Hi, we want a motorised construction kit for children from eight up: see-through capsules that hold the works and plug together. The model on the box is a tracked tractor with a lamp, a drum at the front that a child can wind by hand, and a four-wheeled trailer. It has to come apart and go back together as something else, so please avoid pieces that only suit this one model. No tools for building, and no joint should need more than 40 N to pull off. We expect 30,000 sets a year.

It runs at 3 V from two ordinary AA cells (LR6, 14.5 x 50.5 mm at most), with forward, off and reverse. With the trailer on, it should manage 0.1 m/s on a hard floor, and it should stay put on a 5 degree slope when off. Straightened out, keep it within 450 mm long, 160 wide and 230 high, and under 600 g with cells. Children lean on things: allow 100 N straight down on top of the tractor, and 50 N on the control, sideways or straight back. IEC 62115 applies, so the cells must be out of reach without a tool, nothing may come loose when they are changed, and a jammed model mustn't overheat.

We're a brand, not a factory. A contract toy moulder will make and pack it, and we need to land at about 18 dollars a set ex works, without cells. Their moulds can have side slides, but they have no unscrewing tools and no two-shot machine. Their assembly line won't shim or adjust anything at the bench.

# The design

**What the brief comes down to**

Three demands shape the kit. A child has to join any piece to any other by hand. A small 3 V motor has to tow a trailer slowly and hold on a slope. And 100 N on top has to reach the floor through plastic. The price adds a fourth: few different pieces, used often.

**One plug for everything**

Every capsule port is the same plug: an octagon 14 mm over flats and 9 mm long. Connectors, bars and caps carry the sockets. Male and female capsule faces would save the connectors, but then half of all pairings would fail. A square plug turns in steps of 90 degrees; the octagon gives 45.

Each socket touches the port on four ribs, set 0.08 mm tight over the flats. Except in the hub caps, the ribs stand in two opposite pairs, so socket and port spring oval instead of stretching. I estimate 10 to 30 N to pull a joint off.

A capsule is 50 mm over its flats, which takes a 130-size motor with a 25 mm can and its coupling. With two ports the pitch becomes 68 mm, and the bars, drawbar and axle spacing follow it. Only the trailer's side bars differ, at 96 mm.

**Capsules without cut ports**

A flat seam round the middle would split four of the six ports just where the sockets squeeze them. Instead the seam runs round them, like the cover of a tennis ball. Each half has three whole ports, and two identical halves close a capsule. That is one mould per type of round capsule, which serves the price. The halves are clear PC, 2 mm thick and ultrasonically welded. The two axle capsules need only one port each, so they are domes with a welded floor.

**Slow enough, and held when off**

The motor turns at 9,600 rpm without load and gives 1 mN m rated, 2 mN m starting. A spur train could reach the speed, but it might let the tractor roll when off. A single-start worm on a wheel of 24 teeth should hold it: its lead angle is 4.6 degrees, below the 5.7 degree friction angle at a coefficient of 0.1. A 12:24 spur pair and a 9:18 bevel pair follow, so the ratio is 24 x 2 x 2 = 96.

The price is efficiency: 0.33 x 0.9 x 0.9 = 27%. The axle gets 1 x 96 x 0.27 = 26 mN m rated and 51 starting. On the tracks' 18.9 mm radius that is 1.4 N and 2.7 N of pull. Towing should take 15 to 19 mN m, an estimate still to be tested.

The worm is nylon, moulded in a cavity split along its axis, since the factory has no unscrewing tools. Acetal and nylon gears run against each other. Steel shafts run in nylon bushes pressed into the port floors, and two clear plates carry the inner ends of the outputs and the layshaft. Nothing is shimmed: hubs are pressed home against stops, and the bevels' own thrust pushes them onto the faces that set their mesh.

Capsules are plugged together blind, so each coupling has three dogs with 45 degree roofs that turn each other into mesh.

**Axles that carry a leaning child**

The front column stands on the front axle, so each track takes 50 N. Its centre lies 26.2 mm outside the dome's bearing. On a round 5 mm axle that is 50 x 26.2 / 12.3 = 107 MPa. Unfilled acetal would yield; glass-filled PBT breaks near 130, but the collar's sharp shoulder raises the stress, so it needs a radius and its own sum. Steel would be stronger, but needs flats and collars made separately, while the moulded axle has its seat, shoulder and thrust collar from one shot. Cost decides for PBT.

**Tracks that fit the next model**

A moulded belt suits one axle spacing. I use chains of 43 acetal links at 5.91 mm pitch, so a child can add or remove links. Each link's 1.5 mm hook mouths snap over the next link's 1.8 mm pins, square to the pull. One axle drives both tracks. Steering would need a second motor and more switchgear, which the price does not carry and the brief does not ask for.

**Drum and trailer**

The coupling in the worm capsule's front port turns at motor speed, which is no place for fingers. The drum therefore idles on its own headed spindle, clear of the coupling, and a child turns it by its hub cap. Without the drum the dogs stand bare; they still need a guard. The hitch and trailer wheels share one free coupler: two ABS plugs on a steel pin. The tyres are separate TPE rings stretched over ABS wheels, because there is no two-shot machine.

**Supply, switch and leads**

Side by side, the cells would need a case about 32 mm wide. End to end they fit one 18 mm across and 120 mm long, which stands behind the switch box with its top 207 mm above the floor.

Two bronze wipers on the lever connect the supply strips to the motor strips, straight or crossed. Two sprung balls hold its three positions. Pushed sideways, the lever stops on its slot 5.4 mm inside the load: 50 x 5.4 / 24 = 11 MPa in its 6 x 4 mm arm. Pushed back, it lands on a lip of the box 9.6 mm inside the load: 50 x 9.6 / 16 = 30 MPa.

Red and blue leads with 2 mm plugs run outside, where a child can follow the circuit. The lamp's leads pass through the head capsule, whose 9.5 mm holes take a 6.2 mm plug beside a 1.4 mm wire.

Motor, bulb, resettable fuse, thermal cut-out, capacitor, balls, screws, inserts and retaining washers are bought.

**Factory, child and repair**

The factory slides the gears into one worm shell as a greased cartridge, fits bushes, shafts and worm, and welds the halves. Wires are soldered to sockets and strips before these meet plastic. Two slack loops let the motor be soldered while it lies outside its capsule. The child joins capsules, fits sprockets, caps and tracks, then plugs in the leads. A welded capsule cannot be repaired; it is replaced whole.

**Check against the brief**

- *Size:* met. About 402 mm long when straight, 145 wide over the trailer's hub caps, 207 high, within 450, 160 and 230.
- *Mass:* to be tested. The pieces' volumes and densities give about 540 g with cells, under 600.
- *Speed with trailer:* to be tested. It is 0.2 m/s without load; at 19 of 51 mN m the motor keeps about 63% of its speed, or 0.12 m/s. Cells, fuse and leads lose up to 0.3 V, which leaves 0.10 and no margin; if the test falls short, the motor must be stronger.
- *Holding on 5 degrees:* to be tested. The worm should lock, but by only about a degree, and the hard links must not slide.
- *Joints under 40 N, no tools:* no tools is met; the forces are to be tested on the first mouldings.
- *100 N on top:* missed on the battery case, to be tested elsewhere. The axle is the most stressed piece I have worked out, for a load on the head capsule. The battery case stands taller, 52 mm behind the rear axle, where 100 N tips the tractor backwards when the trailer is off: 100 x 52 = 5,200 N mm, against at most 5.3 x 68 = 360 from even the whole set's weight. Before release the tractor needs a foot under the hitch that ends just above the floor. It would take 100 x 52 / 68 = 76 N and load the short bar, 56 mm away, with 76 x 56 / 68 = 63 MPa, where ABS yields near 45; a stronger bar and the joints that carry it are still to be worked out. With the trailer on, its front wheels take 38 N, 124 mm away: 69 MPa.
- *50 N on the control:* missed straight back, to be tested sideways. Pushed back, the knob bends the short bar behind the box, 88 mm below, with 50 x 88 / 68 = 65 MPa; that bar must be stronger too. The lever's stresses are low, but a sideways push also twists the box on its plugged joint, and the bar's lower joint with 50 x 100 = 5,000 N mm, still to be worked out.
- *3 V, two AA cells, forward, off and reverse:* met. The largest cells leave the spring 3.7 mm.
- *Other models from the same pieces:* met. Capsules, bars and wheels all join by the same octagonal plug, and the tracks change length link by link.
- *IEC 62115:* to be tested. Two captive screws close the case. A stalled motor and lamp draw about 1.3 A and the fuse trips by 1.2 A, so tired cells may not trip it. So a thermal cut-out, glued to the motor's can, opens the red lead at 72 °C, whatever the current. Just under the fuse's trip, with the lamp unplugged, a stalled motor makes 1.2 x 1.2 x 1.9 = 2.74 W, which takes at least 17.5 x 0.46 x 52 / 2.74 = 153 s to warm its steel from 20 °C to 72 °C; the ABS rings that hold the can soften only near 90 °C. The winding, which runs hotter, and the outside of the capsule are still to be proved in stall tests on fresh and on tired cells. At rated torque with the lamp on, the draw equals the fuse's 0.6 A hold value, which falls in warmth, so it must be raised. A stall is then left to the cut-out, and its heating must be worked out again.
- *Volume and tooling:* tooling is met; cavities for 30,000 sets are still to be planned. The plastics are moulded, with no unscrewing or two-shot tools, and nothing is shimmed or adjusted at the bench.
- *18 dollars:* not costed. Shared halves, one motor, moulded axles and no circuit board serve it.

The main weak spot is that there is no slip clutch. Each newton at the tracks puts 18.9 / 5.7 = 3.3 N on a bevel tooth. On a hard floor the links skid first under the tractor's own weight, but a child who leans on it while pushing, or pushes it hard over carpet, can strip the bevels. Before release the drawing still needs a slip clutch, the foot under the hitch, stronger short bars, a guard for the dogs, a radius on the axle's shoulder and a larger fuse.

design.py (build123d, millimetres) builds the pieces and their assembly, and ends with product, the parts list, where each made piece names the folder of its shop programs. Its other words: bodies: what moves as one, the first standing still; joins: how the copies of a body hold; joints: a tree, each at 0 in the pose drawn; stops: copies that meet at the end of a range; couples: gears, screws, belts and cables; followers: pushed along until they touch; rolls: how it runs on the floor; springs: their two ends; cables: drawn only; order: each copy with the way it comes from, and how far; show: about six seconds of the product at work; along: threaded on before the wire is fixed; yearly: how many are made in a year; spec: the ratings, loads, sizes and flows of such a product; drives: what moves each axis. Part 1 of 3:

FILE: design.py
"""Capsule construction kit, built as a tracked tractor with a lamp, a drum and a four-wheeled trailer."""

import functools
import itertools
import math

from build123d import *


# ---------------------------------------------------------------- the kit's grid
FLAT = 25  # capsule centre to the seat of a port
PORT, PORT_LENGTH, PORT_BORE = 14, 9, 11  # octagons, over flats
REACH = FLAT + PORT_LENGTH
PITCH, DIAGONAL = 2 * REACH, 96
SLEEVE, SLEEVE_FLANGE, FLANGE = 17.6, 21.5, 2
GRIP, GRIP_RIB, RELIEF = 0.08, 1.4, 0.24
PAIRED_RIBS, SQUARE_RIBS = (0, 45, 180, 225), (0, 90, 180, 270)  # between two opposite pairs of ribs, socket and port spring oval and grip lightly
PRESS, SLIP, PLAY, END_PLAY = 0.05, 0.1, 0.15, 0.15  # on shafts and pins
DRAFT, SEAT_DRAFT, LEAD_IN, WALL = 1, 0.6, 0.4, 1.8

# ---------------------------------------------------------------- capsules
SHELL_WALL, FLOOR_HOLE, LEAD_HOLE = 2, 7.4, 9.5  # an empty capsule's holes pass a plug beside a wire
FACET_CORNERS = (0, 12, FLAT), (9, 18.4, 18.4)
TONGUE = 11.5  # the seam runs round each side port, so far from its axis
SEAM_STEP, SEAM_LIP, SEAM_LAND = 1, 0.95, 8  # height, thickness and length of a step joint's lip
DIRECTOR, DIRECTOR_HEIGHT, FLASH_TRAP = 0.6, 0.5, 0.15  # a weld's energy director, and the gap that its melt fills
DOME_TOP, DOME_RIM, DOME_WALL, DOME_FLOOR = 14.5, -7.4, 1.7, 1.2  # from the axle
DOME_RINGS = (21, DOME_RIM, 22.5), (20.9, -4.5, 22.5), (19.3, 3.5, 0), (16.6, 9, 22.5), (10.8, DOME_TOP, 0)  # radius, height, turn
DOME_BAND, DOME_BAND_HEIGHT, DOME_NOTCH = 40, 2.6, (7.5, 1.2)  # round the rim, over flats
PAD_AT, PAD_WIDTH, PINION_BOSS = 16, 9, 9.5  # the axle's and the pinion's bearings

# ---------------------------------------------------------------- drive: 48:1 in the worm capsule, 2:1 at the axle
MODULE, PRESSURE_ANGLE, SHIFT, BACKLASH = 0.5, 20, 0.2, 0.05
PINION_TEETH, GEAR_TEETH, GEAR_WIDTH = 12, 24, 4
LAYSHAFT_AT = MODULE * (PINION_TEETH + GEAR_TEETH) / 2
WORM_LEAD, WORM_TURNS = math.pi * MODULE, 8
WORM_RADIUS = LAYSHAFT_AT - MODULE * (GEAR_TEETH / 2 - SHIFT)
BEVEL_MODULE, BEVEL_ANGLE, BEVEL_BACKLASH, BEVEL_TEETH, CROWN_TEETH = 0.75, 25, 0.15, 9, 18
BEVEL_TOE, BEVEL_HEEL, BEVEL_TIP = 4.3, 7.1, 8.4  # the pinion's faces, from the axle, and its diameter
CROWN, CROWN_TOE, CROWN_FACE, CROWN_BACK, CROWN_SLEEVE = 14.1, 8.8, 3, 6.2, 9.4  # face and back from the pinion's axis
THRUST_GAP = 0.05  # the bevels mesh truly when their own thrust has closed this gap
PLATE_AT, PLATE, PLATE_WIDTH, PLATE_END = 7, 2, 10, 21.5
GEAR_AT = PLATE_AT + PLATE / 2 + END_PLAY + GEAR_WIDTH / 2
SHAFT, SHAFT_TIP, SHAFT_SEAT, SHAFT_COLLAR, HUB_DEPTH = 2, 1.6, 3, 4.2, 4.2  # a knurled tip bottoms HUB_DEPTH deep in its hub
GEAR_HUB, GEAR_STUB = 5, 3
BEARING_LENGTH, BEARING_FLANGE, WORM_PLAY = DOME_TOP - PINION_BOSS, 0.8, 0.2
COUPLING, COUPLING_LENGTH = 7, PORT_LENGTH - BEARING_FLANGE - END_PLAY
DOG, DOG_TIP, DOG_BORE, DOG_ANGLE, DOG_ROOF, DOGS = 2.6, 2.1, 3.6, 56, 45, 3  # root and ridge, from the end of the port
SHAFT_END = COUPLING_LENGTH - HUB_DEPTH
MOTOR_CAN, MOTOR_FLATS, MOTOR_LENGTH, MOTOR_SHAFT = 20, 15, 25, 9.5  # 130 size
TAG_AT, TAG_BACK, TAG_HEIGHT = 2.5, 4.5, 2.5
CUT_OUT, CUT_OUT_LEAD, CUT_OUT_AT = (1.2, 3.9, 5.8), (0.2, 2.5, 11.2), 4.9  # thickness, width and length; its middle, from the tags
MOTOR_RING, RING_DISC, RING_SKIRT, RIB, RIB_AT = 26, 2, 2.5, 1.4, 12
BUSH = 9

# ---------------------------------------------------------------- running gear
AXLE_Z, AXLE, AXLE_FLATS, AXLE_SLEEVE, AXLE_FLARE = 21.5, 5, 3.8, 7.6, 6.3
AXLE_SEAT, SEAT_FLATS, SEAT_LENGTH, AXLE_COLLAR = 6.6, 5.2, 6, 8
SLIT, SLIT_ROOT, JAW = 1.8, 4.5, 2  # in the boss of an axle coupler
TRACK_X, TRACK_WIDTH, ROLLER_WIDTH = 45.5, 11.6, 5.7
SPROCKET_TEETH, RUN_LINKS = 20, 12
LINK = PITCH / (RUN_LINKS - 0.5)
TRACK_RADIUS = LINK / 2 / math.sin(math.pi / SPROCKET_TEETH)
LINK_EYE, LINK_BAND, LINK_CLEAT, LINK_PLATE, ROLLER = 4.4, 2.4, 1.2, 1.25, 2.8
LINK_PIN, LINK_MOUTH = 1.8, 1.5
SPROCKET_WIDTH, SPROCKET_RECESS, SPROCKET_CROWN, SPROCKET_RIM = 10, 24, 26.5, 32
SPROCKET_TIP, TOOTH_WIDTH, TOOTH_ANGLE = 20.1, 5.2, 25
HUB, HUB_BOSS, WEB = 5, 19, 2  # every wheel takes up HUB of its port; the hub cap grips the rest
COUPLER_FLANGE, COUPLER_DEPTH = 22, 7.5
CAP_FLANGE, CAP_BODY, CAP_HEIGHT, CAP_FLUTES = 21, 15, 15, 18
WHEEL, WHEEL_WIDTH, RIM, WINDOW, SPOKE, SPOKES = 77, 17, 72.6, 58.5, 11.5, 4
TREADS, TREAD_WIDTH, TREAD_LENGTH, TREAD_DEPTH, TYRE_STRETCH = 24, 5, 6, 1, 1.5
SWIVEL, SWIVEL_FLANGE, SWIVEL_GAP = 20, 4, 1.5
SWIVEL_LENGTH = 2 * SWIVEL_FLANGE + SWIVEL_GAP
PIN, PIN_HEAD, PIN_BOSS, PIN_TIP, PIN_PILOT, PIN_DEPTH = 3, 5, 3, 2.5, 2, 6.5
DRUM, DRUM_BARREL, DRUM_BORE, DRUM_LENGTH, DRUM_BEARING = 28.5, 25.4, 22, 15, 16.3
SPINDLE_HEAD, SPINDLE_HEAD_HEIGHT, SPINDLE_SEAT = 11, 1, 13
BAR, BAR_WIDTH, BAR_EYE, BAR_NOSE, BAR_WALL = 9, 19.5, 12, 14.5, 1.8
DRAWBAR, DRAWBAR_WIDTH = 10.5, 18.4
PORT_CAP = 11.5
TRAILER_ANGLE, HITCH_SWING = 45, 69  # beyond this a tyre meets a track

# ---------------------------------------------------------------- electrics
BOX_WIDTH, BOX_HEIGHT, BOX_DEPTH, BOX_SEAM, BOX_CORNER, BOX_WALL = 46, 48, 17, 4.5, 2.5, 1.6
SOCKET_X, SOCKET_Y = 16, 8
SOCKET_STRIP, SOCKET_GRIP, SOCKET_FINGER, SOCKET_CURL, SOCKET_TOE, SOCKET_LEAF = 0.15, 0.08, 3.5, 300, 0.25, 2.2  # the curl in degrees
SOCKET_SEAT, SOCKET_SLOT, SOCKET_BOSS, SOCKET_MOUTH, SOCKET_LIP = 2.6, 1.5, 5.4, 2.2, 0.6
SOCKET_WIRE, SOLDER_AT = 1, (1.7, -0.45)  # the wire on a socket's leaf
ARROW = (4, 8.5, 11.5), 18, 1.6  # tail, neck and point across; height; width
SCREW, SCREW_HEAD, SCREW_PILOT = 2.2, 4.2, 1.8
BOX_SCREWS, BOX_SCREW_SEAT, BOX_SCREW_LENGTH = [(15.5, 16.5), (-15.5, -16.5)], 2.6, 9.5
THROW, KNOB_AT, KNOB, KNOB_LENGTH, KNOB_FLUTES = 20, 32, 11, 14, 14
LEVER_Z, LEVER, LEVER_ARM, LEVER_WIDTH, PIVOT, LEVER_HUB = 6, 2.5, 4, 6, 4, 7
STRIP, MOTOR_TRACK, SUPPLY_TRACK, TRACK_BAND, OFF_LAND = 0.4, 6.5, 18.5, 3.6, 3
PEG, SUPPLY_PEGS, MOTOR_PEGS = 1.6, [(-10, 14), (10, 14)], [(7.5, 3), (7.5, -3)]
SUPPLY_TAB = -10, 10
WIPER, WIPER_WIDTH, WIPER_SEAT, WIPER_PEG = 0.12, 3.6, 4.15, (1.2, 1.8)
WIPER_AT = (MOTOR_TRACK + SUPPLY_TRACK) / 2
WIPERS = [(0, WIPER_AT), (0, -WIPER_AT)]
WIPER_LEGS, WIPER_SLOPE, WIPER_BEND = (1.5, 4.5, 0.7), 23, 0.5  # half its back, leg and toe
BALL, DETENT_SLOPE, DETENT_DEPTH, DETENT_PAD, DETENT_FLOOR = 3, 30, 0.6, 0.8, 7.5
CASE, CASE_LENGTH, CASE_WALL, CASE_END = 18, 120, 1.5, 11
CASE_SOCKET_Z = 3.6
CASE_SCREW, CASE_SCREW_SEAT, CASE_POST, CASE_RIB = 55.7, -6, 6, 1.2
LID_SCREW, LID_SCREW_HEAD, LID_SCREW_LENGTH = 2, 4, 6  # ISO 7045 M2 x 6
INSERT, INSERT_LENGTH, RETAINER, RETAINER_HEIGHT = 3, 4, 4, 0.5
CELL, CELL_LENGTH, FUSE = 14.3, 50.3, 1  # IEC LR6 (AA)
CONTACT_AT, CONTACT_WIDTH, CONTACT_LEAF, CONTACT_BARB = 53, 14.6, 7.2, 0.28
CELL_SPRING = 2 * (CONTACT_AT - SOCKET_STRIP - CELL_LENGTH) - FUSE
PLUG, PLUG_GRIP, PLUG_LENGTH, PLUG_TAIL, PLUG_RIBS = 6.2, 17, 28, 3.8, 4
PLUG_PIN, PIN_OUT, PIN_IN, WIRE = 2, 8, 14, 1.4  # 2 mm plug
PIN_CUP, PIN_CUP_DEPTH = 1.1, 3
LAMP_BODY, LAMP_NOSE, LAMP_STEP, LAMP_LENGTH, BULB, BULB_LENGTH = 13.5, 11, 7.5, 15, 5, 12
LAMP_RINGS, LAMP_RING = 3, 0.2
LAMP_DEPTH, LAMP_SEAT, LAMP_HOLLOW, CORD_GRIP, BULB_LEAD = 8, 5, 7.8, 4, 1

# ---------------------------------------------------------------- what follows from these
DRIVE_Z = AXLE_Z + DOME_TOP + PORT_LENGTH + REACH
HEAD_Z = DRIVE_Z + PITCH
HITCH_Y, HITCH_Z = 2 * PITCH, DRIVE_Z - FLAT
TRAILER_Z = HITCH_Z + SWIVEL_LENGTH - FLAT
WHEEL_X = REACH + PORT_LENGTH + SWIVEL_LENGTH
BOX_Y = PITCH + FLAT
CASE_Y = BOX_Y + 2 * PORT_LENGTH + CASE / 2
DRUM_Y = -(FLAT + DRUM_BEARING + END_PLAY + FLANGE)
SOCKET_BORE = PLUG_PIN - SOCKET_GRIP
SOCKET, SOCKET_SUNK = SOCKET_BORE + 2 * SOCKET_STRIP, WALL + SLIP
SOCKET_LENGTH = BOX_DEPTH - 2 * SOCKET_SUNK
BUSH_LENGTH = SOCKET_SUNK + SOCKET_LENGTH + SLIP + SOCKET_LIP
CASE_SOCKET = CONTACT_AT + SOCKET_BORE / 2
INSERT_Z = CASE_SCREW_SEAT + CASE_WALL + RETAINER_HEIGHT
BALL_Z = BOX_DEPTH - WALL + DETENT_DEPTH - (BALL / 2 + 0.02) / math.cos(math.radians(DETENT_SLOPE))
BALL_TRAVEL = 1.1
DETENT_SPRING = BALL_Z - BALL / 2 - DETENT_FLOOR
OUTPUT_SHAFT = 2 * HUB_DEPTH + END_PLAY + BEARING_FLANGE + BEARING_LENGTH + THRUST_GAP

UP, DOWN = Rot(0, 0, 0), Rot(180, 0, 0)
RIGHT, LEFT = Plane.YZ.location, Plane.YZ.location * DOWN
FRONT, BACK = Rot(90, 0, 0), Rot(-90, 0, 0)
OTHER_HALF = Rot(0, 0, 90) * DOWN
BOX_PORTS = [Pos(x, y, BOX_DEPTH / 2) * way for x, y, way in ((BOX_WIDTH / 2, 0, RIGHT), (-BOX_WIDTH / 2, 0, LEFT), (0, -BOX_HEIGHT / 2, FRONT))]
BOX_SOCKETS = [(x, y) for x in (SOCKET_X, -SOCKET_X) for y in (SOCKET_Y, -SOCKET_Y)]
BOX_SEATS = [Pos(x, y) * Rot(0, 0, 180 if x > 0 else 0) for x, y in BOX_SOCKETS]  # each leaf points inward


# ================================================================ shared sketches and features
def slope(length, angle=DRAFT):
    return length * math.tan(math.radians(angle))


def polar(radius, angle):
    return radius * math.cos(math.radians(angle)), radius * math.sin(math.radians(angle))


def octagon(flats, z=0):
    with BuildSketch(Plane.XY.offset(z)) as sketch:
        RegularPolygon(flats / 2, 8, major_radius=False, rotation=22.5)
    return sketch.sketch


def octagons(*rows):
    """Sections for a loft, each as (over flats, height)."""
    return [octagon(flats, z) for flats, z in rows]


def ribbed(flats, z, relief=RELIEF, ribs=PAIRED_RIBS):
    """An octagon with a rib on each side whose angle is in ribs: flats is over the ribs, and the sides stand back by half of relief."""
    side, crest = (flats + relief) / 2, GRIP_RIB / 2
    corner = slope(side, 22.5)
    plain = [(side, -corner)]
    raised = [*plain, (side, -crest - 0.3), (flats / 2, -crest), (flats / 2, crest), (side, crest + 0.3)]
    points = [Vector(point).rotate(Axis.Z, turn) for turn in range(0, 360, 45) for point in (raised if turn in ribs else plain)]
    return outline(*points, plane=Plane.XY.offset(z))


def panel(width, height, z=0, corner=0, at=(0, 0)):
    with BuildSketch(Plane.XY.offset(z)) as sketch:
        with Locations(at):
            RectangleRounded(width, height, corner) if corner else Rectangle(width, height)
    return sketch.sketch


def flatted(diameter, flats, z=0):
    """A circle with two flats, which face along x."""
    with BuildSketch(Plane.XY.offset(z)) as sketch:
        Circle(diameter / 2)
        Rectangle(flats, 2 * diameter, mode=Mode.INTERSECT)
    return sketch.sketch


def outline(*points, plane=Plane.XY, corner=0):
    with BuildSketch(plane) as sketch:
        with BuildLine():
            Polyline(*points, close=True)
        make_face()
        if corner:
            fillet(sketch.vertices(), corner)
    return sketch.sketch


def half_section(*points):
    """What is revolved about z, as (diameter, height)."""
    return outline(*[(diameter / 2, z) for diameter, z in points], plane=Plane.XZ)


def peg(diameter, start, end, draft=DRAFT):
    """A boss or a cored hole, which narrows from start to end."""
    with BuildPart() as part:
        revolve(half_section((0, start), (diameter, start), (diameter - 2 * slope(abs(end - start), draft), end), (0, end)))
    return part.part


def block(width, height, start, end, corner=0, at=(0, 0)):
    """A rib or a pocket, which narrows from start to end."""
    less = 2 * slope(abs(end - start))
    with BuildPart() as part:
        loft([panel(width, height, start, corner, at), panel(width - less, height - less, end, corner and corner - less / 2, at)], ruled=True)
    return part.part


def bore(diameter, start, end):
    """A shaft's hole, with a lead-in at each end."""
    step = math.copysign(0.3, end - start)
    with BuildPart() as part:
        revolve(half_section((0, start), (diameter + 0.5, start), (diameter, start + step), (diameter, end - step), (diameter + 0.5, end), (0, end)))
    return part.part


def blind_bore(diameter, mouth, floor):
    """A hole in which a shaft is pressed home, with a lead-in."""
    with BuildPart() as part:
        revolve(half_section((0, mouth), (diameter + 0.5, mouth), (diameter, mouth + math.copysign(0.3, floor - mouth)), (diameter, floor), (0, floor)))
    return part.part


def director(length):
    """The ridge that starts an ultrasonic weld, along y on z = 0. It is drawn as moulded: what reaches into the other piece melts, and fills the flash trap."""
    with BuildPart() as part:
        extrude(outline((-DIRECTOR / 2, 0), (DIRECTOR / 2, 0), (0, DIRECTOR_HEIGHT), plane=Plane.XZ), length / 2, both=True)
    return part.part


def port_flats(z):
    return PORT - 2 * slope(z, SEAT_DRAFT)


@functools.cache
def port(root=0):
    """The kit's plug, on its seat at z = 0; root: how far it goes on into the wall."""
    neck = PORT_LENGTH - LEAD_IN
    with BuildPart() as part:
        loft(octagons((port_flats(-root), -root), (port_flats(neck), neck), (port_flats(neck) - 2 * LEAD_IN, PORT_LENGTH)), ruled=True)
    return part.part


@functools.cache
def port_room(floor=0):
    with BuildPart() as part:
        loft(octagons((PORT_BORE - 2 * slope(PORT_LENGTH - floor, SEAT_DRAFT), floor), (PORT_BORE, PORT_LENGTH)), ruled=True)
    return part.part


@functools.cache
def socket_room(depth=PORT_LENGTH, beyond=0, ribs=PAIRED_RIBS):
    """What takes a port from below; beyond: how much of the port lies before the mouth."""
    rows = [(port_flats(beyond + z) - GRIP + wider, z) for z, wider in ((0, 2 * LEAD_IN), (LEAD_IN, 0), (depth, 0))]
    with BuildPart() as part:
        loft([ribbed(*row, ribs=ribs) for row in rows], ruled=True)
    return part.part


def seat_room(start, end):
    """It is pressed over the axle's seat until start meets the shoulder; beyond the seat it is cored free."""
    way = math.copysign(1, end - start)
    free = start + way * (SEAT_LENGTH + LEAD_IN)
    rows = [(LEAD_IN, start), (0, start + way * LEAD_IN), (0, start + way * SEAT_LENGTH), (LEAD_IN, free), (LEAD_IN + 2 * slope(abs(end - free)), end)]
    with BuildPart() as part:
        loft([flatted(AXLE_SEAT - PRESS + wider, SEAT_FLATS - PRESS + wider, z) for wider, z in rows], ruled=True)
    return part.part


def dogs():
    """Each dog is roofed over its whole width, so that two couplings turn each other into mesh; they drive on their straight flanks."""
    eaves = DOG_TIP - slope(COUPLING / 2, DOG_ROOF)
    gable = outline((-COUPLING / 2, -DOG), (COUPLING / 2, -DOG), (COUPLING / 2, eaves), (0, DOG_TIP), (-COUPLING / 2, eaves), plane=Plane.YZ)
    with BuildPart() as dog:
        with BuildSketch(Plane.XY.offset(-DOG)):
            Polygon((0, 0), *[polar(COUPLING, side * DOG_ANGLE / 2) for side in (-1, 1)], align=None)
            Circle(COUPLING / 2, mode=Mode.INTERSECT)
            Circle(DOG_BORE / 2, mode=Mode.SUBTRACT)
        extrude(amount=2 * DOG)
        extrude(gable, COUPLING, both=True, mode=Mode.INTERSECT)
    with BuildPart() as part:
        with PolarLocations(0, DOGS):
            add(dog.part)
    return part.part


def involute_teeth(teeth, shift, z):
    """A spur wheel's outline, with a tooth on +x."""
    angle, pitch = math.radians(PRESSURE_ANGLE), MODULE * teeth / 2
    base, root = pitch * math.cos(angle), pitch + MODULE * (shift - 1.25)
    tip = pitch + MODULE * (shift + (0.9 if shift > 0 else 1))
    thickness = MODULE * (math.pi / 2 + 2 * shift * math.tan(angle)) - BACKLASH

    def flank(radius, tooth, side):
        roll = math.acos(min(base / radius, 1))
        half = thickness / (2 * pitch) + math.tan(angle) - angle - math.tan(roll) + roll
        return polar(radius, 360 * tooth / teeth + side * math.degrees(half))

    radii, edges = (base, 0.6 * base + 0.4 * tip, tip), []
    for k in range(teeth):
        edges += [
            Edge.make_line(flank(root, k, -1), flank(base, k, -1)),
            Edge.make_three_point_arc(*[flank(r, k, -1) for r in radii]),
            Edge.make_line(flank(tip, k, -1), flank(tip, k, 1)),
            Edge.make_three_point_arc(*[flank(r, k, 1) for r in radii[::-1]]),
            Edge.make_line(flank(base, k, 1), flank(root, k, 1)),
            Edge.make_line(flank(root, k, 1), flank(root, k + 1, -1)),
        ]
    return Pos(0, 0, z) * Face(Wire(edges))


def bevel_teeth(teeth, mates, shift, z):
    """A straight bevel's spherical involutes, cut square to its axis at z from the apex, with a tooth on +x."""
    angle, pitch, cone = math.radians(BEVEL_ANGLE), math.atan2(teeth, mates), math.hypot(teeth, mates) / 2
    base = math.asin(math.sin(pitch) * math.cos(angle))
    root, tip = pitch + math.atan((shift - 1.25) / cone), pitch + math.atan((shift + 1) / cone)
    thickness = math.pi / 2 + 2 * shift * math.tan(angle) - BEVEL_BACKLASH / BEVEL_MODULE / 2

    def involute(lean):
        roll = math.acos(min(math.cos(lean) / math.cos(base), 1))
        return roll / math.sin(base) - math.atan(math.tan(roll) / math.sin(base))

    def flank(lean, tooth, side):
        half = thickness / teeth + involute(pitch) - involute(lean)
        return (*polar(abs(z) * math.tan(lean), 360 * tooth / teeth + side * math.degrees(half)), z)

    leans, edges = [root + (tip - root) * k / 6 for k in range(7)], []
    for k in range(teeth):
        edges += [
            Edge.make_spline([Vector(flank(lean, k, -1)) for lean in leans]),
            Edge.make_line(flank(tip, k, -1), flank(tip, k, 1)),
            Edge.make_spline([Vector(flank(lean, k, 1)) for lean in leans[::-1]]),
            Edge.make_line(flank(root, k, 1), flank(root, k + 1, -1)),
        ]
    return Face(Wire(edges))


# ================================================================ capsules
@functools.cache
def faceted(flat, draft=0):
    """The kit's faceted ball; draft opens its sides downward."""
    corners = set()
    for corner in FACET_CORNERS:
        for point in itertools.product(itertools.permutations(corner), itertools.product((1, -1), repeat=3)):
            x, y, z = (size * sign * flat / FLAT for size, sign in zip(*point))
            corners.add((x - slope(z, draft) * round(x / flat) if math.isclose(abs(x), flat) else x, y, z))
    with BuildPart() as part:
        ConvexPolyhedron(sorted(corners), align=None)
    return part.part


def tongues(reach=PITCH):
    """The wedges about +x and -x that hold the side ports."""
    with BuildPart() as wedge:
        loft([outline(*[polar(TONGUE * z / FLAT, 90 * k) for k in range(4)], plane=Plane.XY.offset(z)) for z in (FLAT / 2, reach)], ruled=True)
    return [way * wedge.part for way in (RIGHT, LEFT)]


def shell(hole, inside=None):
    """Half a capsule, with three ports. Two alike interlock like the covers of a tennis ball.
    On each of the four flat lands between the tongues, a lip with a director enters the other's rebate; the weld closes until the outer faces meet."""
    seats = [way * Pos(0, 0, FLAT) for way in (UP, RIGHT, LEFT)]
    land = sum(FACET_CORNERS[0]) / math.sqrt(2) * (FLAT - SHELL_WALL) / FLAT  # the inner edge of a land, from the centre
    lip_at = (land + SEAM_LIP / 2 + 0.02, SEAM_LAND / 2)
    with BuildPart() as half:
        extrude(panel(PITCH, PITCH), REACH)
        add(tongues())
        add([OTHER_HALF * tongue for tongue in tongues()], mode=Mode.SUBTRACT)
    with BuildPart() as lip:
        add(block(SEAM_LIP, SEAM_LAND - LEAD_IN, 0, -SEAM_STEP, at=lip_at))
        with Locations(Pos(*lip_at, -SEAM_STEP) * DOWN):
            add(director(SEAM_LAND - 2 * LEAD_IN))
    with BuildPart() as part:
        add(faceted(FLAT))
        add(faceted(FLAT - SHELL_WALL, DRAFT), mode=Mode.SUBTRACT)
        add(half.part, mode=Mode.INTERSECT)
        with PolarLocations(0, 4, start_angle=45):
            add(block(2 * (SEAM_LIP + PRESS), SEAM_LAND, 0, SEAM_STEP + FLASH_TRAP, at=(land + 0.02, -SEAM_LAND / 2)), mode=Mode.SUBTRACT)
            add(lip.part)
        if inside:
            add(inside & faceted(FLAT - SHELL_WALL / 2))
        with Locations(*seats):
            add(port())
            add(port_room(), mode=Mode.SUBTRACT)
            add(bore(hole, 0, -SHELL_WALL - 0.5), mode=Mode.SUBTRACT)
        extrude(panel(PORT, PORT, REACH - END_PLAY), END_PLAY, mode=Mode.SUBTRACT)  # room for the gate's scar
    return part.part


def make_capsule_shell():
    return shell(LEAD_HOLE)


def make_worm_shell():
    mouth = PLATE_END - 3.5
    with BuildPart() as pockets:  # for the ends of the gear plates
        with PolarLocations(PLATE_AT, 4):
            add(block(PLATE + 2.8, PLATE_WIDTH + 2.8, FLAT - 1, mouth))
            add(block(PLATE + 0.3, PLATE_WIDTH + 0.3, mouth, PLATE_END + 0.1), mode=Mode.SUBTRACT)
    return shell(FLOOR_HOLE, pockets.part)


def make_motor_shell():
    seat = MOTOR_LENGTH / 2 + RING_DISC + 0.1
    with BuildPart() as ribs:  # they seat and key the motor rings
        with PolarLocations(0, 4):
            add(block(5, RIB + 0.2, FLAT - 1, MOTOR_LENGTH / 2 - 1, at=(RIB_AT + 2.5, 0)))
            add(block(5, RIB + 0.2, FLAT - 1, seat, at=(RIB_AT, 0)))
    return shell(FLOOR_HOLE, ribs.part)


def make_connector():
    length = 2 * PORT_LENGTH
    with BuildPart() as part:
        extrude(octagon(SLEEVE), length)
        with Locations((0, 0, FLANGE / 2), (0, 0, length - FLANGE / 2)):
            Cylinder(SLEEVE_FLANGE / 2, FLANGE)
        with Locations(UP, Pos(0, 0, length) * DOWN):
            add(socket_room(), mode=Mode.SUBTRACT)
    return part.part


def make_port_cap():
    brim = PORT_CAP - WALL
    with BuildPart() as part:
        loft(octagons((SLEEVE - 2 * slope(brim, SEAT_DRAFT), 0), (SLEEVE, brim)), ruled=True)
        add(peg(SWIVEL, brim, PORT_CAP))
        fillet(part.edges().sort_by(Axis.Z)[-1], 1)
        add(socket_room(brim), mode=Mode.SUBTRACT)
    return part.part


@functools.cache
def dome(wall):
    corners = []
    for radius, z, turn in DOME_RINGS:
        drop = wall * max(z, 0) / DOME_TOP
        corners += [(*polar(radius - wall * (1.1 - 0.6 * (z == DOME_TOP)), turn + 45 * k), z - drop) for k in range(8)]
    with BuildPart() as part:
        ConvexPolyhedron(corners, align=None)
    return part.part


def axle_slot():
    radius = AXLE / 2 + PLAY
    mouth = radius + slope(-DOME_RIM)
    with BuildPart() as part:
        extrude(outline((-mouth, DOME_RIM), (mouth, DOME_RIM), (radius, 0), (-radius, 0), plane=Plane.YZ), FLAT, both=True)
        Cylinder(radius, 2 * FLAT, rotation=(0, 90, 0))
    return part.part


def make_axle_dome():
    with BuildPart() as pads:
        with PolarLocations(0, 2):
            add(block(PAD_WIDTH, PAD_WIDTH, DOME_TOP, DOME_RIM, at=(PAD_AT + PAD_WIDTH / 2 - slope(DOME_TOP - CROWN_SLEEVE / 2), 0)))
        add(dome(DOME_WALL / 2), mode=Mode.INTERSECT)
    with BuildPart() as part:
        loft(octagons((DOME_BAND, DOME_RIM), (DOME_BAND - 2 * slope(DOME_BAND_HEIGHT), DOME_RIM + DOME_BAND_HEIGHT)), ruled=True)
        with PolarLocations(DOME_BAND / 2, 2, start_angle=90):
            add(block(1, DOME_NOTCH[0], DOME_RIM, DOME_RIM + DOME_NOTCH[1]), mode=Mode.SUBTRACT)
        add(dome(0))
        add(dome(DOME_WALL), mode=Mode.SUBTRACT)
        add(pads.part)
        add(peg(FLOOR_HOLE + 2.8, DOME_TOP - 1, PINION_BOSS + 0.5))
        with Locations((0, 0, DOME_TOP)):
            add(port())
            add(port_room(), mode=Mode.SUBTRACT)
        add(bore(FLOOR_HOLE, PINION_BOSS + 0.5, DOME_TOP), mode=Mode.SUBTRACT)
        add(axle_slot(), mode=Mode.SUBTRACT)
    return part.part


def make_axle_floor():
    """Six directors, each in its flash trap, weld it to the dome's rim, which then rests on the lands beside them."""
    inside = polar(DOME_RINGS[0][0], 22.5)[0] - DOME_WALL
    sides = [Rot(0, 0, turn) * Pos(inside + DOME_WALL / 2, 0, DOME_RIM - FLASH_TRAP) for turn in range(0, 360, 45) if turn % 180]
    with BuildPart() as part:
        loft(octagons((DOME_BAND - 0.4, DOME_RIM - DOME_FLOOR), (DOME_BAND, DOME_RIM)), ruled=True)
        with Locations(*sides):
            Box(2 * DIRECTOR, 13, FLASH_TRAP, align=(Align.CENTER, Align.CENTER, Align.MIN), mode=Mode.SUBTRACT)
            add(director(12.5))
        with PolarLocations(inside - 0.7, 4, start_angle=45):  # locating lips
            add(block(1.1, 10, DOME_RIM, DOME_RIM + 1.5))
        with PolarLocations(PAD_AT + 1.7, 2):  # saddles under the axle
            add(block(3, AXLE + 2 * PLAY, DOME_RIM, -1.8))
        Cylinder(AXLE / 2 + PLAY, 2 * FLAT, rotation=(0, 90, 0), mode=Mode.SUBTRACT)
    return part.part


# ================================================================ bars and free couplers
def bar_outline(length, inset, z):
    end = [(BAR_EYE, BAR_WIDTH / 2), (0, BAR_EYE), (-9.5, 9), (-BAR_NOSE, 0)]
    end += [(x, -y) for x, y in end[-2::-1]]
    with BuildSketch(Plane.XY.offset(z)) as sketch:
        with BuildLine():
            Polyline(*end, *[(length - x, -y) for x, y in end], close=True)
        make_face()
        offset(amount=-inset - slope(z + BAR / 2, SEAT_DRAFT) - 0.01, kind=Kind.INTERSECTION)
        fillet(vertices(), 7 - inset)
    return sketch.sketch


def bar(length):
    eyes, roof = [(0, 0), (length, 0)], BAR / 2 - WALL
    with BuildPart() as part:
        loft([bar_outline(length, 0, z) for z in (-BAR / 2, BAR / 2)], ruled=True)
        fillet(part.faces().sort_by(Axis.Z)[-1].edges(), 0.8)
        loft([bar_outline(length, BAR_WALL, z) for z in (-BAR / 2, roof)], ruled=True, mode=Mode.SUBTRACT)  # cored from the hidden side
        with Locations(*[(length * k / 3, 0) for k in (1, 2)]):
            add(block(1.4, BAR_WIDTH - BAR_WALL, roof, 1 - BAR / 2))
        with Locations(*eyes):
            for start, end in ((roof, -PORT_LENGTH), (BAR / 2, PORT_LENGTH)):
                add(loft(octagons((SLEEVE, start), (SLEEVE - 2 * slope(abs(end - start), SEAT_DRAFT), end)), ruled=True, mode=Mode.PRIVATE))
        with Locations(*[Pos(*eye) * way * Pos(0, 0, -PORT_LENGTH) for eye in eyes for way in (UP, DOWN)]):
            add(socket_room(), mode=Mode.SUBTRACT)
    return part.part


def make_short_bar():
    return bar(PITCH)


def make_diagonal_bar():
    return bar(DIAGONAL)


def make_drawbar():
    roof = DRAWBAR - WALL
    with BuildPart() as hollow:
        add(block(PITCH - 12, DRAWBAR_WIDTH - 2 * WALL + 0.4, 0, roof, at=(PITCH / 2, 0)))
        with Locations((0, 0), (PITCH, 0)):
            add(loft(octagons((SLEEVE - 0.8, 0), (SLEEVE - 0.6, roof)), ruled=True, mode=Mode.PRIVATE), mode=Mode.SUBTRACT)
    with BuildPart() as part:
        with BuildSketch():
            SlotCenterPoint((PITCH / 2, 0), (0, 0), DRAWBAR_WIDTH)
        extrude(amount=DRAWBAR, taper=SEAT_DRAFT)
        fillet(part.faces().sort_by(Axis.Z)[-1].edges(), 0.8)
        add(hollow.part, mode=Mode.SUBTRACT)
        with Locations((0, 0), (PITCH, 0)):
            add(socket_room(PORT_LENGTH + 0.1), mode=Mode.SUBTRACT)
            add(peg(PORT_BORE, PORT_LENGTH, DRAWBAR), mode=Mode.SUBTRACT)
    return part.part


def swivel(*holes):
    """Half a free coupler; its port stands on z = 0, and the other half bears on its boss."""
    face = -SWIVEL_LENGTH / 2
    with BuildPart() as part:
        add(peg(SWIVEL, 0, -SWIVEL_FLANGE))
        fillet(part.edges().sort_by(Axis.Z)[0], 0.8)
        add(peg(SWIVEL - 2 * WALL, -SWIVEL_FLANGE, -WALL), mode=Mode.SUBTRACT)
        add(peg(PORT - 1.5, -WALL, -SWIVEL_FLANGE + 0.4))
        add(peg(PIN + 5, -WALL, face))
        add(port())
        add(port_room(-1.5), mode=Mode.SUBTRACT)
        add(peg(PIN + 3.6, -1.5, PIN_BOSS))
        add(holes, mode=Mode.SUBTRACT)
    return part.part


def make_swivel_base():
    return swivel(bore(PIN + PLAY, -SWIVEL_LENGTH / 2, PIN_BOSS))


def make_swivel_hub():
    """The pin bottoms in it, which sets the coupler's end play."""
    face = -SWIVEL_LENGTH / 2
    return swivel(blind_bore(PIN - PRESS, face, face + PIN_PILOT), blind_bore(PIN_TIP - PRESS, face + PIN_PILOT, face + PIN_DEPTH))


PIN_LENGTH = END_PLAY + PIN_BOSS + SWIVEL_LENGTH / 2 + PIN_DEPTH
PIN_STEP = PIN_DEPTH - PIN_PILOT - PIN_LENGTH
SWIVEL_PIN = [(0, 1.2), (PIN_HEAD - 0.6, 1.2), (PIN_HEAD, 0.9), (PIN_HEAD, 0), (PIN, 0), (PIN, PIN_STEP + 0.3), (PIN_TIP, PIN_STEP - 0.1),
              (PIN_TIP, 0.3 - PIN_LENGTH), (PIN_TIP - 0.5, -PIN_LENGTH), (0, -PIN_LENGTH)]


def make_swivel_pin():
    with BuildPart() as part:
        revolve(half_section(*SWIVEL_PIN))
    return part.part


# ================================================================ wheels and tracks
def make_hub_cap():
    grip, step = PORT_LENGTH - HUB + 0.1, PORT_LENGTH - HUB + 1.6
    with BuildPart() as part:
        revolve(half_section((0, 0), (CAP_FLANGE, 0), (CAP_FLANGE - 0.1, 2.4), (CAP_FLANGE - 1.2, 3), (SLEEVE + 0.6, 3), (SLEEVE + 0.4, step - 0.6), (SLEEVE - 0.8, step),
                             (CAP_BODY, step), (CAP_BODY - 1, CAP_HEIGHT - 2), (CAP_BODY - 3, CAP_HEIGHT - 0.9), (5, CAP_HEIGHT), (3, CAP_HEIGHT), (2.4, CAP_HEIGHT - 0.4), (0, CAP_HEIGHT - 0.4)))
        with PolarLocations(CAP_BODY / 2 + 0.15, CAP_FLUTES):
            with Locations(Pos(0, 0, step + 0.5) * Rot(0, -3.5, 0)):
                Cylinder(0.55, CAP_HEIGHT, align=(Align.CENTER, Align.CENTER, Align.MIN), mode=Mode.SUBTRACT)
        add(socket_room(grip, HUB, SQUARE_RIBS), mode=Mode.SUBTRACT)  # it has only the port's springy end to grip
        add(peg(PORT_BORE + 0.4, grip, CAP_HEIGHT - 2.2, 3.5), mode=Mode.SUBTRACT)
    return part.part


def axle_room():
    """A slip fit on the axle's flats, which carry the torque."""
    jaws = COUPLER_DEPTH - JAW
    rows = [(2 * LEAD_IN, 2 * LEAD_IN, -FLANGE), (2 * SLIP, 2 * SLIP, LEAD_IN - FLANGE), (SLIP, SLIP, 0), (SLIP, SLIP, jaws - 1), (-GRIP, SLIP, jaws), (-GRIP, SLIP, COUPLER_DEPTH)]
    with BuildPart() as part:
        loft([flatted(AXLE + across, AXLE_FLATS + flats, z) for across, flats, z in rows], ruled=True)
    return part.part


def make_axle_coupler():
    """Its boss is slit into two spring jaws, so that it goes on and off the axle at about 20 N."""
    with BuildPart() as part:
        add(peg(COUPLER_FLANGE, 0, -FLANGE))
        chamfer(part.edges().sort_by(Axis.Z)[0], 0.5)
        add(port())
        add(port_room(), mode=Mode.SUBTRACT)
        add(peg(AXLE_SLEEVE + 0.2, 0, PORT_LENGTH))
        add(axle_room(), mode=Mode.SUBTRACT)
        add(block(AXLE_SLEEVE + 1, SLIT, PORT_LENGTH, SLIT_ROOT), mode=Mode.SUBTRACT)
    return part.part


def make_sprocket():
    face, side, middle = SPROCKET_WIDTH / 2, TOOTH_WIDTH / 2, HUB / 2
    half = [(0, middle), (HUB_BOSS - 0.6, middle), (HUB_BOSS - 0.5, WEB / 2), (SPROCKET_RECESS - 0.2, WEB / 2), (SPROCKET_RECESS, face), (SPROCKET_CROWN, face),
            (SPROCKET_RIM - 1.5, side + 1.3), (SPROCKET_RIM, side + 0.4), (SPROCKET_RIM + 0.1, side), (2 * SPROCKET_TIP, side)]
    x, y = polar((ROLLER + 2 * SLIP) / 2, 90 + TOOTH_ANGLE)
    with BuildSketch() as gap:
        with BuildLine():
            Polyline((x, -y), (x + ROLLER, -y - slope(ROLLER, TOOTH_ANGLE)), (x + ROLLER, y + slope(ROLLER, TOOTH_ANGLE)), (x, y))
            ThreePointArc((x, y), (-ROLLER / 2 - SLIP, 0), (x, -y))
        make_face()
    with BuildSketch(Plane.XY.offset(middle)) as gaps:
        with PolarLocations(TRACK_RADIUS, SPROCKET_TEETH):
            add(gap.sketch)
    with BuildPart() as part:
        revolve(half_section(*[(d, middle + z) for d, z in half], *[(d, middle - z) for d, z in half[::-1]]))
        extrude(gaps.sketch, face, both=True, mode=Mode.SUBTRACT)
        add(socket_room(HUB), mode=Mode.SUBTRACT)
    return part.part


def link_hook():
    """The room in a link's hook: the next link's pin snaps in through its mouth, from inside the loop, square to the pull."""
    with BuildSketch(Plane.XZ) as sketch:
        with Locations((LINK - PLAY / 3, 0)):  # a little short, so that the pulled chain keeps the sprocket's pitch
            Circle((LINK_PIN + PLAY) / 2)
            side = [(LINK_MOUTH / 2, 0), (LINK_MOUTH / 2, -LINK_PIN / 2), (LINK_BAND / 2, -LINK_EYE / 2)]
            Polygon(*[(-x, z) for x, z in side], *side[::-1], align=None)
    return sketch.sketch


def make_track_link():
    """Along x from its roller, with the cleats toward +z. Its cranked plates hook on the pins of the next link."""
    inner, outer, cleat = ROLLER_WIDTH / 2, ROLLER_WIDTH / 2 + LINK_PLATE + PLAY, AXLE_Z - TRACK_RADIUS
    with BuildSketch(Plane.XZ) as boss:
        Circle(LINK_EYE / 2)
        Rectangle(LINK / 2, LINK_BAND, align=(Align.MIN, Align.CENTER))
    with BuildSketch(Plane.XZ) as hook:
        with Locations((LINK, 0)):
            Circle(LINK_EYE / 2)
            Rectangle(LINK / 2, LINK_BAND, align=(Align.MAX, Align.CENTER))
    with BuildSketch(Plane.XZ) as crank:
        with Locations((LINK / 2, cleat - LINK_EYE / 2)):
            SlotOverall(LINK_EYE, LINK_CLEAT, rotation=90)
    with BuildPart() as part:
        Cylinder(ROLLER / 2, ROLLER_WIDTH, rotation=(90, 0, 0))
        Cylinder(LINK_PIN / 2, TRACK_WIDTH, rotation=(90, 0, 0))
        for plate, start, end in ((boss, inner, inner + LINK_PLATE), (crank, inner, outer + LINK_PLATE), (hook, outer, outer + LINK_PLATE)):
            for y in (start, -end):
                extrude(plate.sketch.moved(Pos(0, y, 0)), end - start, dir=(0, 1, 0))
        extrude(link_hook(), TRACK_WIDTH, both=True, mode=Mode.SUBTRACT)
    return part.part


def track_links():
    """Where the links of one track lie: round the nose of the front sprocket, along the floor, round the rear one and back."""
    step, wrap = 360 / SPROCKET_TEETH, SPROCKET_TEETH // 2
    front = [Vector(polar(TRACK_RADIUS, 90 + k * step)) for k in range(wrap + 1)]
    rear = [Vector(PITCH, 0) + Vector(polar(TRACK_RADIUS, (k + 0.5) * step - 90)) for k in range(wrap)]
    lower, upper = ([a + (b - a) * k / RUN_LINKS for k in range(1, RUN_LINKS)] for a, b in ((front[-1], rear[0]), (rear[-1], front[0])))
    rollers = front + lower + rear + upper
    return [Plane(a, x_dir=b - a, z_dir=(b - a).cross(Vector(0, 0, 1))).location for a, b in zip(rollers, rollers[1:] + rollers[:1])]


def make_wheel():
    face, middle = WHEEL_WIDTH / 2, HUB / 2
    half = [(0, middle), (HUB_BOSS - 0.2, middle), (HUB_BOSS, WEB / 2), (RIM - 7, WEB / 2), (RIM - 6.7, face - 3.5), (RIM - 4.6, face - 2.5), (RIM - 4.2, face), (RIM - 2 * slope(face, SEAT_DRAFT), face)]
    with BuildSketch(Plane.XY.offset(middle)) as windows:
        Circle(WINDOW / 2)
        with PolarLocations(WINDOW / 2, SPOKES):
            Rectangle(WINDOW, SPOKE, mode=Mode.SUBTRACT)
        Circle(HUB_BOSS / 2 + 1.2, mode=Mode.SUBTRACT)
        fillet([v for v in windows.vertices() if math.hypot(v.X, v.Y) > WINDOW / 3], 3)
    with BuildPart() as part:
        revolve(half_section(*[(d, middle + z) for d, z in half], (RIM, middle), *[(d, middle - z) for d, z in half[::-1]]))
        extrude(windows.sketch, WEB, both=True, mode=Mode.SUBTRACT)
        add(socket_room(HUB), mode=Mode.SUBTRACT)
    return part.part


def make_tyre():
    """Its bore is drawn as moulded, 2% under the rim."""
    face, seat = WHEEL_WIDTH / 2, RIM - TYRE_STRETCH
    half = [(seat, face - 0.5), (RIM, face), (WHEEL - 2.4, face), (WHEEL - 0.8, face - 0.8), (WHEEL - 0.2, face - 2.5)]
    with BuildPart() as notch:
        with BuildSketch(Plane.YZ.offset(WHEEL / 2 - TREAD_DEPTH)):
            with Locations((0, face)):
                RectangleRounded(TREAD_WIDTH, 2 * TREAD_LENGTH, 1.8)
        extrude(amount=2 * TREAD_DEPTH)
    with BuildPart() as part:
        revolve(half_section(*half, (WHEEL, 0), *[(d, -z) for d, z in half[::-1]], (seat - 0.3, 0)))
        with Locations(UP, DOWN * Rot(0, 0, 180 / TREADS)):
            with PolarLocations(0, TREADS):
                add(notch.part, mode=Mode.SUBTRACT)
    return part.part


def make_axle():
    """Along x, and fully round where it is bent most. The crown's seat and shoulder lie toward -x, its own thrust collar toward +x."""
    end, flats = TRACK_X - HUB / 2 + COUPLER_DEPTH, TRACK_X - HUB / 2 - FLANGE - END_PLAY
    seat, collar = -CROWN_FACE - SEAT_LENGTH, PAD_AT - END_PLAY
    tip = [(AXLE, flats - 3), (AXLE_FLARE, flats - 0.8), (AXLE_FLARE, flats), (AXLE, flats), (AXLE, end - LEAD_IN), (AXLE - 2 * LEAD_IN, end), (0, end)]
    middle = [(AXLE, seat - 0.8), (AXLE_SEAT, seat), (AXLE_SEAT, -CROWN_FACE), (AXLE_SLEEVE, -CROWN_FACE), (AXLE_SLEEVE, 1.2 - CROWN_FACE), (AXLE, 1.2 - CROWN_FACE),
              (AXLE, collar - AXLE_COLLAR), (AXLE_SLEEVE, collar - AXLE_COLLAR + 1), (AXLE_SLEEVE, collar), (AXLE, collar)]
    with BuildPart() as part:
        revolve(outline(*[(x, d / 2) for d, x in [*[(d, -x) for d, x in tip[::-1]], *middle, *tip]]), Axis.X)
        Box(2 * end, 2 * AXLE, SEAT_FLATS, mode=Mode.INTERSECT)
        with Locations(*[(x * end, 0, z * (AXLE + AXLE_FLATS) / 2) for x in (1, -1) for z in (1, -1)]):
            Box(2 * (end - flats), 2 * AXLE, AXLE, mode=Mode.SUBTRACT)
    return part.part


def make_axle_collar():
    """On the rear axle it takes the crown's place."""
    with BuildPart() as part:
        add(peg(CROWN_SLEEVE, -CROWN_FACE, END_PLAY - PAD_AT))
        add(seat_room(-CROWN_FACE, END_PLAY - PAD_AT), mode=Mode.SUBTRACT)
    return part.part


def make_drum():
    back, front = -1, DRUM_LENGTH - 1
    with BuildPart() as part:
        revolve(half_section((0, 0), (COUPLER_FLANGE + 0.8, 0), (COUPLER_FLANGE + 1, back), (DRUM, back), (DRUM, back + FLANGE), (DRUM_BARREL, back + FLANGE),
                             (DRUM_BARREL, front - FLANGE), (DRUM, front - FLANGE), (DRUM, front), (DRUM_BORE + 0.2, front), (DRUM_BORE - 0.2, HUB), (0, HUB)))
        fillet(part.edges().filter_by(GeomType.CIRCLE).group_by(SortBy.RADIUS)[-1], 0.5)
        revolve(half_section((HUB_BOSS - 0.6, 0), (DRUM_BORE, 0), (DRUM_BORE - 0.2, HUB - WALL), (HUB_BOSS - 0.4, HUB - WALL)), mode=Mode.SUBTRACT)
        add(socket_room(HUB), mode=Mode.SUBTRACT)
    return part.part


def make_drum_bearing():
    with BuildPart() as part:
        add(peg(SLEEVE_FLANGE, 0, FLANGE))
        loft(octagons((SLEEVE, FLANGE), (SLEEVE - 2 * slope(SPINDLE_SEAT, SEAT_DRAFT), SPINDLE_SEAT + WALL)), ruled=True)
        add(peg(SPINDLE_HEAD, SPINDLE_SEAT + WALL, DRUM_BEARING))
        add(socket_room(SPINDLE_SEAT), mode=Mode.SUBTRACT)
        add(bore(AXLE + PLAY, SPINDLE_SEAT, DRUM_BEARING), mode=Mode.SUBTRACT)
    return part.part


def make_drum_spindle():
    """Along x, from under its head. The drum idles on it as a free reel: the head stands clear of the worm shaft's fast coupling."""
    end = DRUM_BEARING - SPINDLE_SEAT + 2 * END_PLAY + FLANGE + COUPLER_DEPTH
    section = [(0, -SPINDLE_HEAD_HEIGHT), (SPINDLE_HEAD, -SPINDLE_HEAD_HEIGHT), (SPINDLE_HEAD, 0), (AXLE, 0), (AXLE, end - LEAD_IN), (AXLE - 2 * LEAD_IN, end), (0, end)]
    with BuildPart() as part:
        revolve(outline(*[(x, d / 2) for d, x in section]), Axis.X)
        with Locations(*[(end, 0, way * (AXLE + AXLE_FLATS) / 2) for way in (1, -1)]):
            Box(2 * (COUPLER_DEPTH + FLANGE + END_PLAY), 2 * AXLE, AXLE, mode=Mode.SUBTRACT)
    return part.part


# ================================================================ gear train
# Every mesh, journal and thrust face is packed with PTFE silicone grease, which is safe on PC, before its capsule is closed.
# Each hub is pressed home, on a collar or the floor of a blind bore, over a knurl that has passed through no bearing or other hub that it could touch.
def gear_disc():
    """The wheel of 24 teeth, dished on both sides."""
    face = GEAR_WIDTH / 2
    with BuildPart() as part:
        extrude(involute_teeth(GEAR_TEETH, -SHIFT, 0.3 - face), GEAR_WIDTH - 0.6)
        for way in (1, -1):
            add(peg(8.4, way * face, way * 0.8, 5), mode=Mode.SUBTRACT)
    return part.part


def make_gear():
    face = GEAR_WIDTH / 2
    with BuildPart() as part:
        add(gear_disc())
        for way in (1, -1):
            add(peg(SHAFT_SEAT + 2.8, 0, way * face, 3))
        add(bore(SHAFT_SEAT - PRESS, -face, face), mode=Mode.SUBTRACT)
    return part.part


def make_output_gear():
    """Its stub runs in a gear plate, and its sleeve ends at the port's bush."""
    end, foot = FLAT - BEARING_LENGTH - THRUST_GAP - GEAR_AT, 0.3 - GEAR_WIDTH / 2
    with BuildPart() as part:
        add(gear_disc())
        add(peg(GEAR_HUB, 0, end))
        add(peg(GEAR_HUB, 0, foot))
        add(peg(GEAR_STUB, foot, PLATE_AT - PLATE / 2 - LEAD_IN - GEAR_AT, 0))
        chamfer(part.edges().sort_by(Axis.Z)[0], LEAD_IN)
        add(blind_bore(SHAFT_TIP - PRESS, end, end - HUB_DEPTH), mode=Mode.SUBTRACT)
    return part.part


def make_pinion():
    face = GEAR_WIDTH / 2
    with BuildPart() as part:
        extrude(involute_teeth(PINION_TEETH, SHIFT, -face), GEAR_WIDTH)
        add(peg(GEAR_HUB - 1, face, HUB_DEPTH - face + 1))
        add(blind_bore(SHAFT_TIP - PRESS, -face, HUB_DEPTH - face), mode=Mode.SUBTRACT)
    return part.part


def make_worm():
    """One start, right hand, along x; the thread runs out on a cone at each end."""
    tip, root, end = WORM_RADIUS + MODULE, WORM_RADIUS - 1.25 * MODULE, WORM_TURNS * WORM_LEAD / 2
    gap = [(r, WORM_LEAD / 4 + BACKLASH / 4 + slope(r - WORM_RADIUS, PRESSURE_ANGLE)) for r in (root, tip + 0.1)]
    half = [(0, end), (2 * root - 0.4, end), (2 * tip, end - 1.3)]
    with BuildPart() as groove:
        with BuildLine() as turn:
            Helix(WORM_LEAD, WORM_LEAD, WORM_RADIUS)
        sweep(outline(*[(r, -z) for r, z in gap], *gap[::-1], plane=Plane.XZ), turn.line, is_frenet=True)
    with BuildPart() as blank:
        revolve(half_section(*half, *[(d, -z) for d, z in half[::-1]]))
    with BuildPart() as part:
        with Locations(RIGHT):
            add(blank.part, rotation=(0, 0, 90))
            for k in range(-WORM_TURNS // 2 - 1, WORM_TURNS // 2 + 1):
                with Locations((0, 0, k * WORM_LEAD)):
                    add(groove.part, mode=Mode.SUBTRACT)
            add(bore(SHAFT_SEAT - PRESS, -end, end), mode=Mode.SUBTRACT)
    return part.part


def make_bevel_pinion():
    """The axle crosses its axis at z = 0."""
    end = PINION_BOSS - THRUST_GAP
    with BuildPart() as part:
        loft([bevel_teeth(BEVEL_TEETH, CROWN_TEETH, SHIFT, z) for z in (BEVEL_TOE, BEVEL_HEEL)], ruled=True)
        add(peg(BEVEL_TIP, BEVEL_HEEL + 0.1, 0), mode=Mode.INTERSECT)
        add(peg(GEAR_HUB - 0.4, BEVEL_HEEL, end))
        add(blind_bore(SHAFT_TIP - PRESS, end, end - HUB_DEPTH), mode=Mode.SUBTRACT)
    return part.part

def make_crown_gear():
    """A straight bevel; the pinion's axis crosses it at z = 0."""
    end = THRUST_GAP - PAD_AT
    with BuildPart() as teeth:
        loft([bevel_teeth(CROWN_TEETH, BEVEL_TEETH, -SHIFT, z) for z in (-1, -CROWN_BACK - 1)], ruled=True)
    with BuildPart() as part:
        revolve(half_section((0, -CROWN_FACE), (CROWN_TOE - 0.4, -CROWN_FACE), (CROWN_TOE, -1.5), (CROWN - 0.2, -1.5), (CROWN, -CROWN_BACK), (0, -CROWN_BACK)))
        add(teeth.part, rotation=(0, 0, 90), mode=Mode.INTERSECT)
        add(peg(CROWN_SLEEVE, -CROWN_BACK, end))
        add(seat_room(-CROWN_FACE, end), mode=Mode.SUBTRACT)
    return part.part


def make_gear_plate():
    with BuildPart() as part:
        with BuildSketch():
            Rectangle(2 * PLATE_END, PLATE_WIDTH)
            chamfer(vertices(), 0.6)
        extrude(amount=PLATE / 2, both=True)
        for x, journal in ((0, GEAR_STUB), (-LAYSHAFT_AT, SHAFT)):
            with Locations((x, 0)):
                add(bore(journal + PLAY, -PLATE / 2, PLATE / 2), mode=Mode.SUBTRACT)
    return part.part


def coupling(length, shaft, shaft_end):
    """Its dogs cross z = 0, where two ports meet; the shaft bottoms on a floor at -shaft_end."""
    with BuildPart() as part:
        add(peg(COUPLING, -DOG, 0.5 - length, SEAT_DRAFT))
        add(peg(SHAFT + 2.4, 0.5 - length, -length))
        add(dogs())
        add(blind_bore(shaft - PRESS, -length, -shaft_end), mode=Mode.SUBTRACT)
        add(peg(DOG_BORE, -DOG, 1 - shaft_end, SEAT_DRAFT), mode=Mode.SUBTRACT)
    return part.part


def make_coupling():
    return coupling(COUPLING_LENGTH, SHAFT_TIP, SHAFT_END)


def make_motor_coupling():
    return coupling(REACH - MOTOR_LENGTH / 2 - RING_DISC - 0.5, SHAFT, REACH - MOTOR_LENGTH / 2 - MOTOR_SHAFT)


def make_bearing_bush():
    """It is pressed into a port's floor, up to its octagonal flange on z = 0."""
    outside, end = FLOOR_HOLE + PRESS, -BEARING_LENGTH
    with BuildPart() as part:
        extrude(octagon(PORT_BORE - 0.4), BEARING_FLANGE)
        revolve(half_section((0, 0), (outside, 0), (outside, end + LEAD_IN), (outside - 2 * LEAD_IN, end), (0, end)))
        add(blind_bore(SHAFT + SLIP, BEARING_FLANGE, end), mode=Mode.SUBTRACT)
    return part.part


def shaft_section(length, shoulder=0, stop=0):
    """About its middle, with a thin tip at each end, whose knurl passes clear through a bearing.
    Between its shoulders it is thicker, and a collar stops the hub whose face is at -stop."""
    end = length / 2
    half = [(0, end), (SHAFT_TIP - 0.4, end), (SHAFT_TIP, end - 0.25), (SHAFT_TIP, end - HUB_DEPTH + 0.2), (SHAFT, end - HUB_DEPTH - END_PLAY)]
    collar = []
    if shoulder:
        half += [(SHAFT, shoulder), (SHAFT_SEAT - 0.1, shoulder), (SHAFT_SEAT, shoulder - 0.1)]
        collar = [(SHAFT_SEAT, -stop), (SHAFT_COLLAR, -stop), (SHAFT_COLLAR, -stop - 1), (SHAFT_SEAT, -stop - 1)]
    return [*half, *collar, *[(d, -z) for d, z in half[::-1]]]


# The worm's thrust goes from a steel shoulder into the end of a bush
WORM_SHAFT_SECTION = shaft_section(2 * (REACH - SHAFT_END + WORM_PLAY), FLAT - BEARING_LENGTH - WORM_PLAY, WORM_TURNS * WORM_LEAD / 2)
LAYSHAFT_SECTION = shaft_section(2 * (GEAR_AT - GEAR_WIDTH / 2 + HUB_DEPTH), PLATE_AT - PLATE / 2 - END_PLAY, GEAR_WIDTH / 2)
OUTPUT_SHAFT_SECTION = shaft_section(OUTPUT_SHAFT)


def shaft(section):
    with BuildPart() as part:
        revolve(half_section(*section))
    return part.part


def make_worm_shaft():
    return shaft(WORM_SHAFT_SECTION)


def make_layshaft():
    return shaft(LAYSHAFT_SECTION)


def make_output_shaft():
    return shaft(OUTPUT_SHAFT_SECTION)


# ================================================================ motor
def make_motor_ring():
    """The end of the can lies on z = 0."""
    with BuildPart() as part:
        add(peg(MOTOR_RING, 0, RING_DISC))
        extrude(flatted(MOTOR_CAN + 3, MOTOR_FLATS + 3), -RING_SKIRT)
        extrude(flatted(MOTOR_CAN + 0.2, MOTOR_FLATS + 0.2), -RING_SKIRT, mode=Mode.SUBTRACT)
        Cylinder(5.2, 3 * RING_DISC, mode=Mode.SUBTRACT)
        with PolarLocations(RIB_AT + 1, 4):
            Box(2, RIB + 0.05, 3 * RING_DISC, mode=Mode.SUBTRACT)
    return part.part


def make_motor_can():
    with BuildPart() as part:
        extrude(flatted(MOTOR_CAN, MOTOR_FLATS), -MOTOR_LENGTH)
        add(peg(6, 0, 1.6, 0))
        add(peg(10, -MOTOR_LENGTH, -MOTOR_LENGTH - 2, 0))
        with Locations(*[(-MOTOR_FLATS / 2 - TAG_HEIGHT / 2, y, TAG_BACK - MOTOR_LENGTH) for y in (TAG_AT, -TAG_AT)]):
            Box(TAG_HEIGHT, 0.4, 2)
        add(peg(SHAFT + 0.04, 1.6, -MOTOR_LENGTH - 1, 0), mode=Mode.SUBTRACT)
    return part.part


def make_motor_rotor():
    with BuildPart() as part:
        add(peg(SHAFT, MOTOR_SHAFT, -MOTOR_LENGTH - 0.9, 0))
    return part.part


def make_capacitor():
    """Its leads end just below z = 0, between the motor's tags."""
    with BuildPart() as part:
        with Locations((0, 0, 5)):
            Box(2, 2 * TAG_AT, 3.5)
        fillet(part.edges(), 0.8)
        with Locations((0, TAG_AT - 0.45), (0, 0.45 - TAG_AT)):
            add(peg(0.5, -0.8, 4.5, 0))
    return part.part


def make_thermal_switch():
    """The motor's thermal cut-out. It lies on the can's flat at x = 0, with the tags at z = 0; its rear lead meets the red one."""
    with BuildPart() as part:
        with Locations((-CUT_OUT[0] / 2, TAG_AT + 0.4 + CUT_OUT[1] / 2, CUT_OUT_AT)):
            Box(*CUT_OUT)
        with Locations((-CUT_OUT[0] / 2, TAG_AT + 0.2 + CUT_OUT_LEAD[1] / 2, CUT_OUT_AT)):
            Box(*CUT_OUT_LEAD)
    return part.part


def socket_mouth(depth):
    """The hole that guides a plug's pin to its socket; the plug comes through z = 0."""
    return blind_bore(SOCKET_MOUTH, 0, depth)


def keyhole(reach, wider=0, z=0):
    """A socket's seat, with a slot toward +x for its leaf and wire."""
    with BuildSketch(Plane.XY.offset(z)) as sketch:
        Circle(SOCKET_SEAT / 2 + wider)
        with Locations((0, -SOCKET_SEAT / 2 - wider)):
            Rectangle(reach + wider, SOCKET_SLOT + 2 * wider, align=Align.MIN)
    return sketch.sketch


def socket_seat(reach, floor, mouth):
    with BuildPart() as part:
        loft([keyhole(reach, slope(abs(z - floor), SEAT_DRAFT), z) for z in (floor, mouth)], ruled=True)
    return part.part
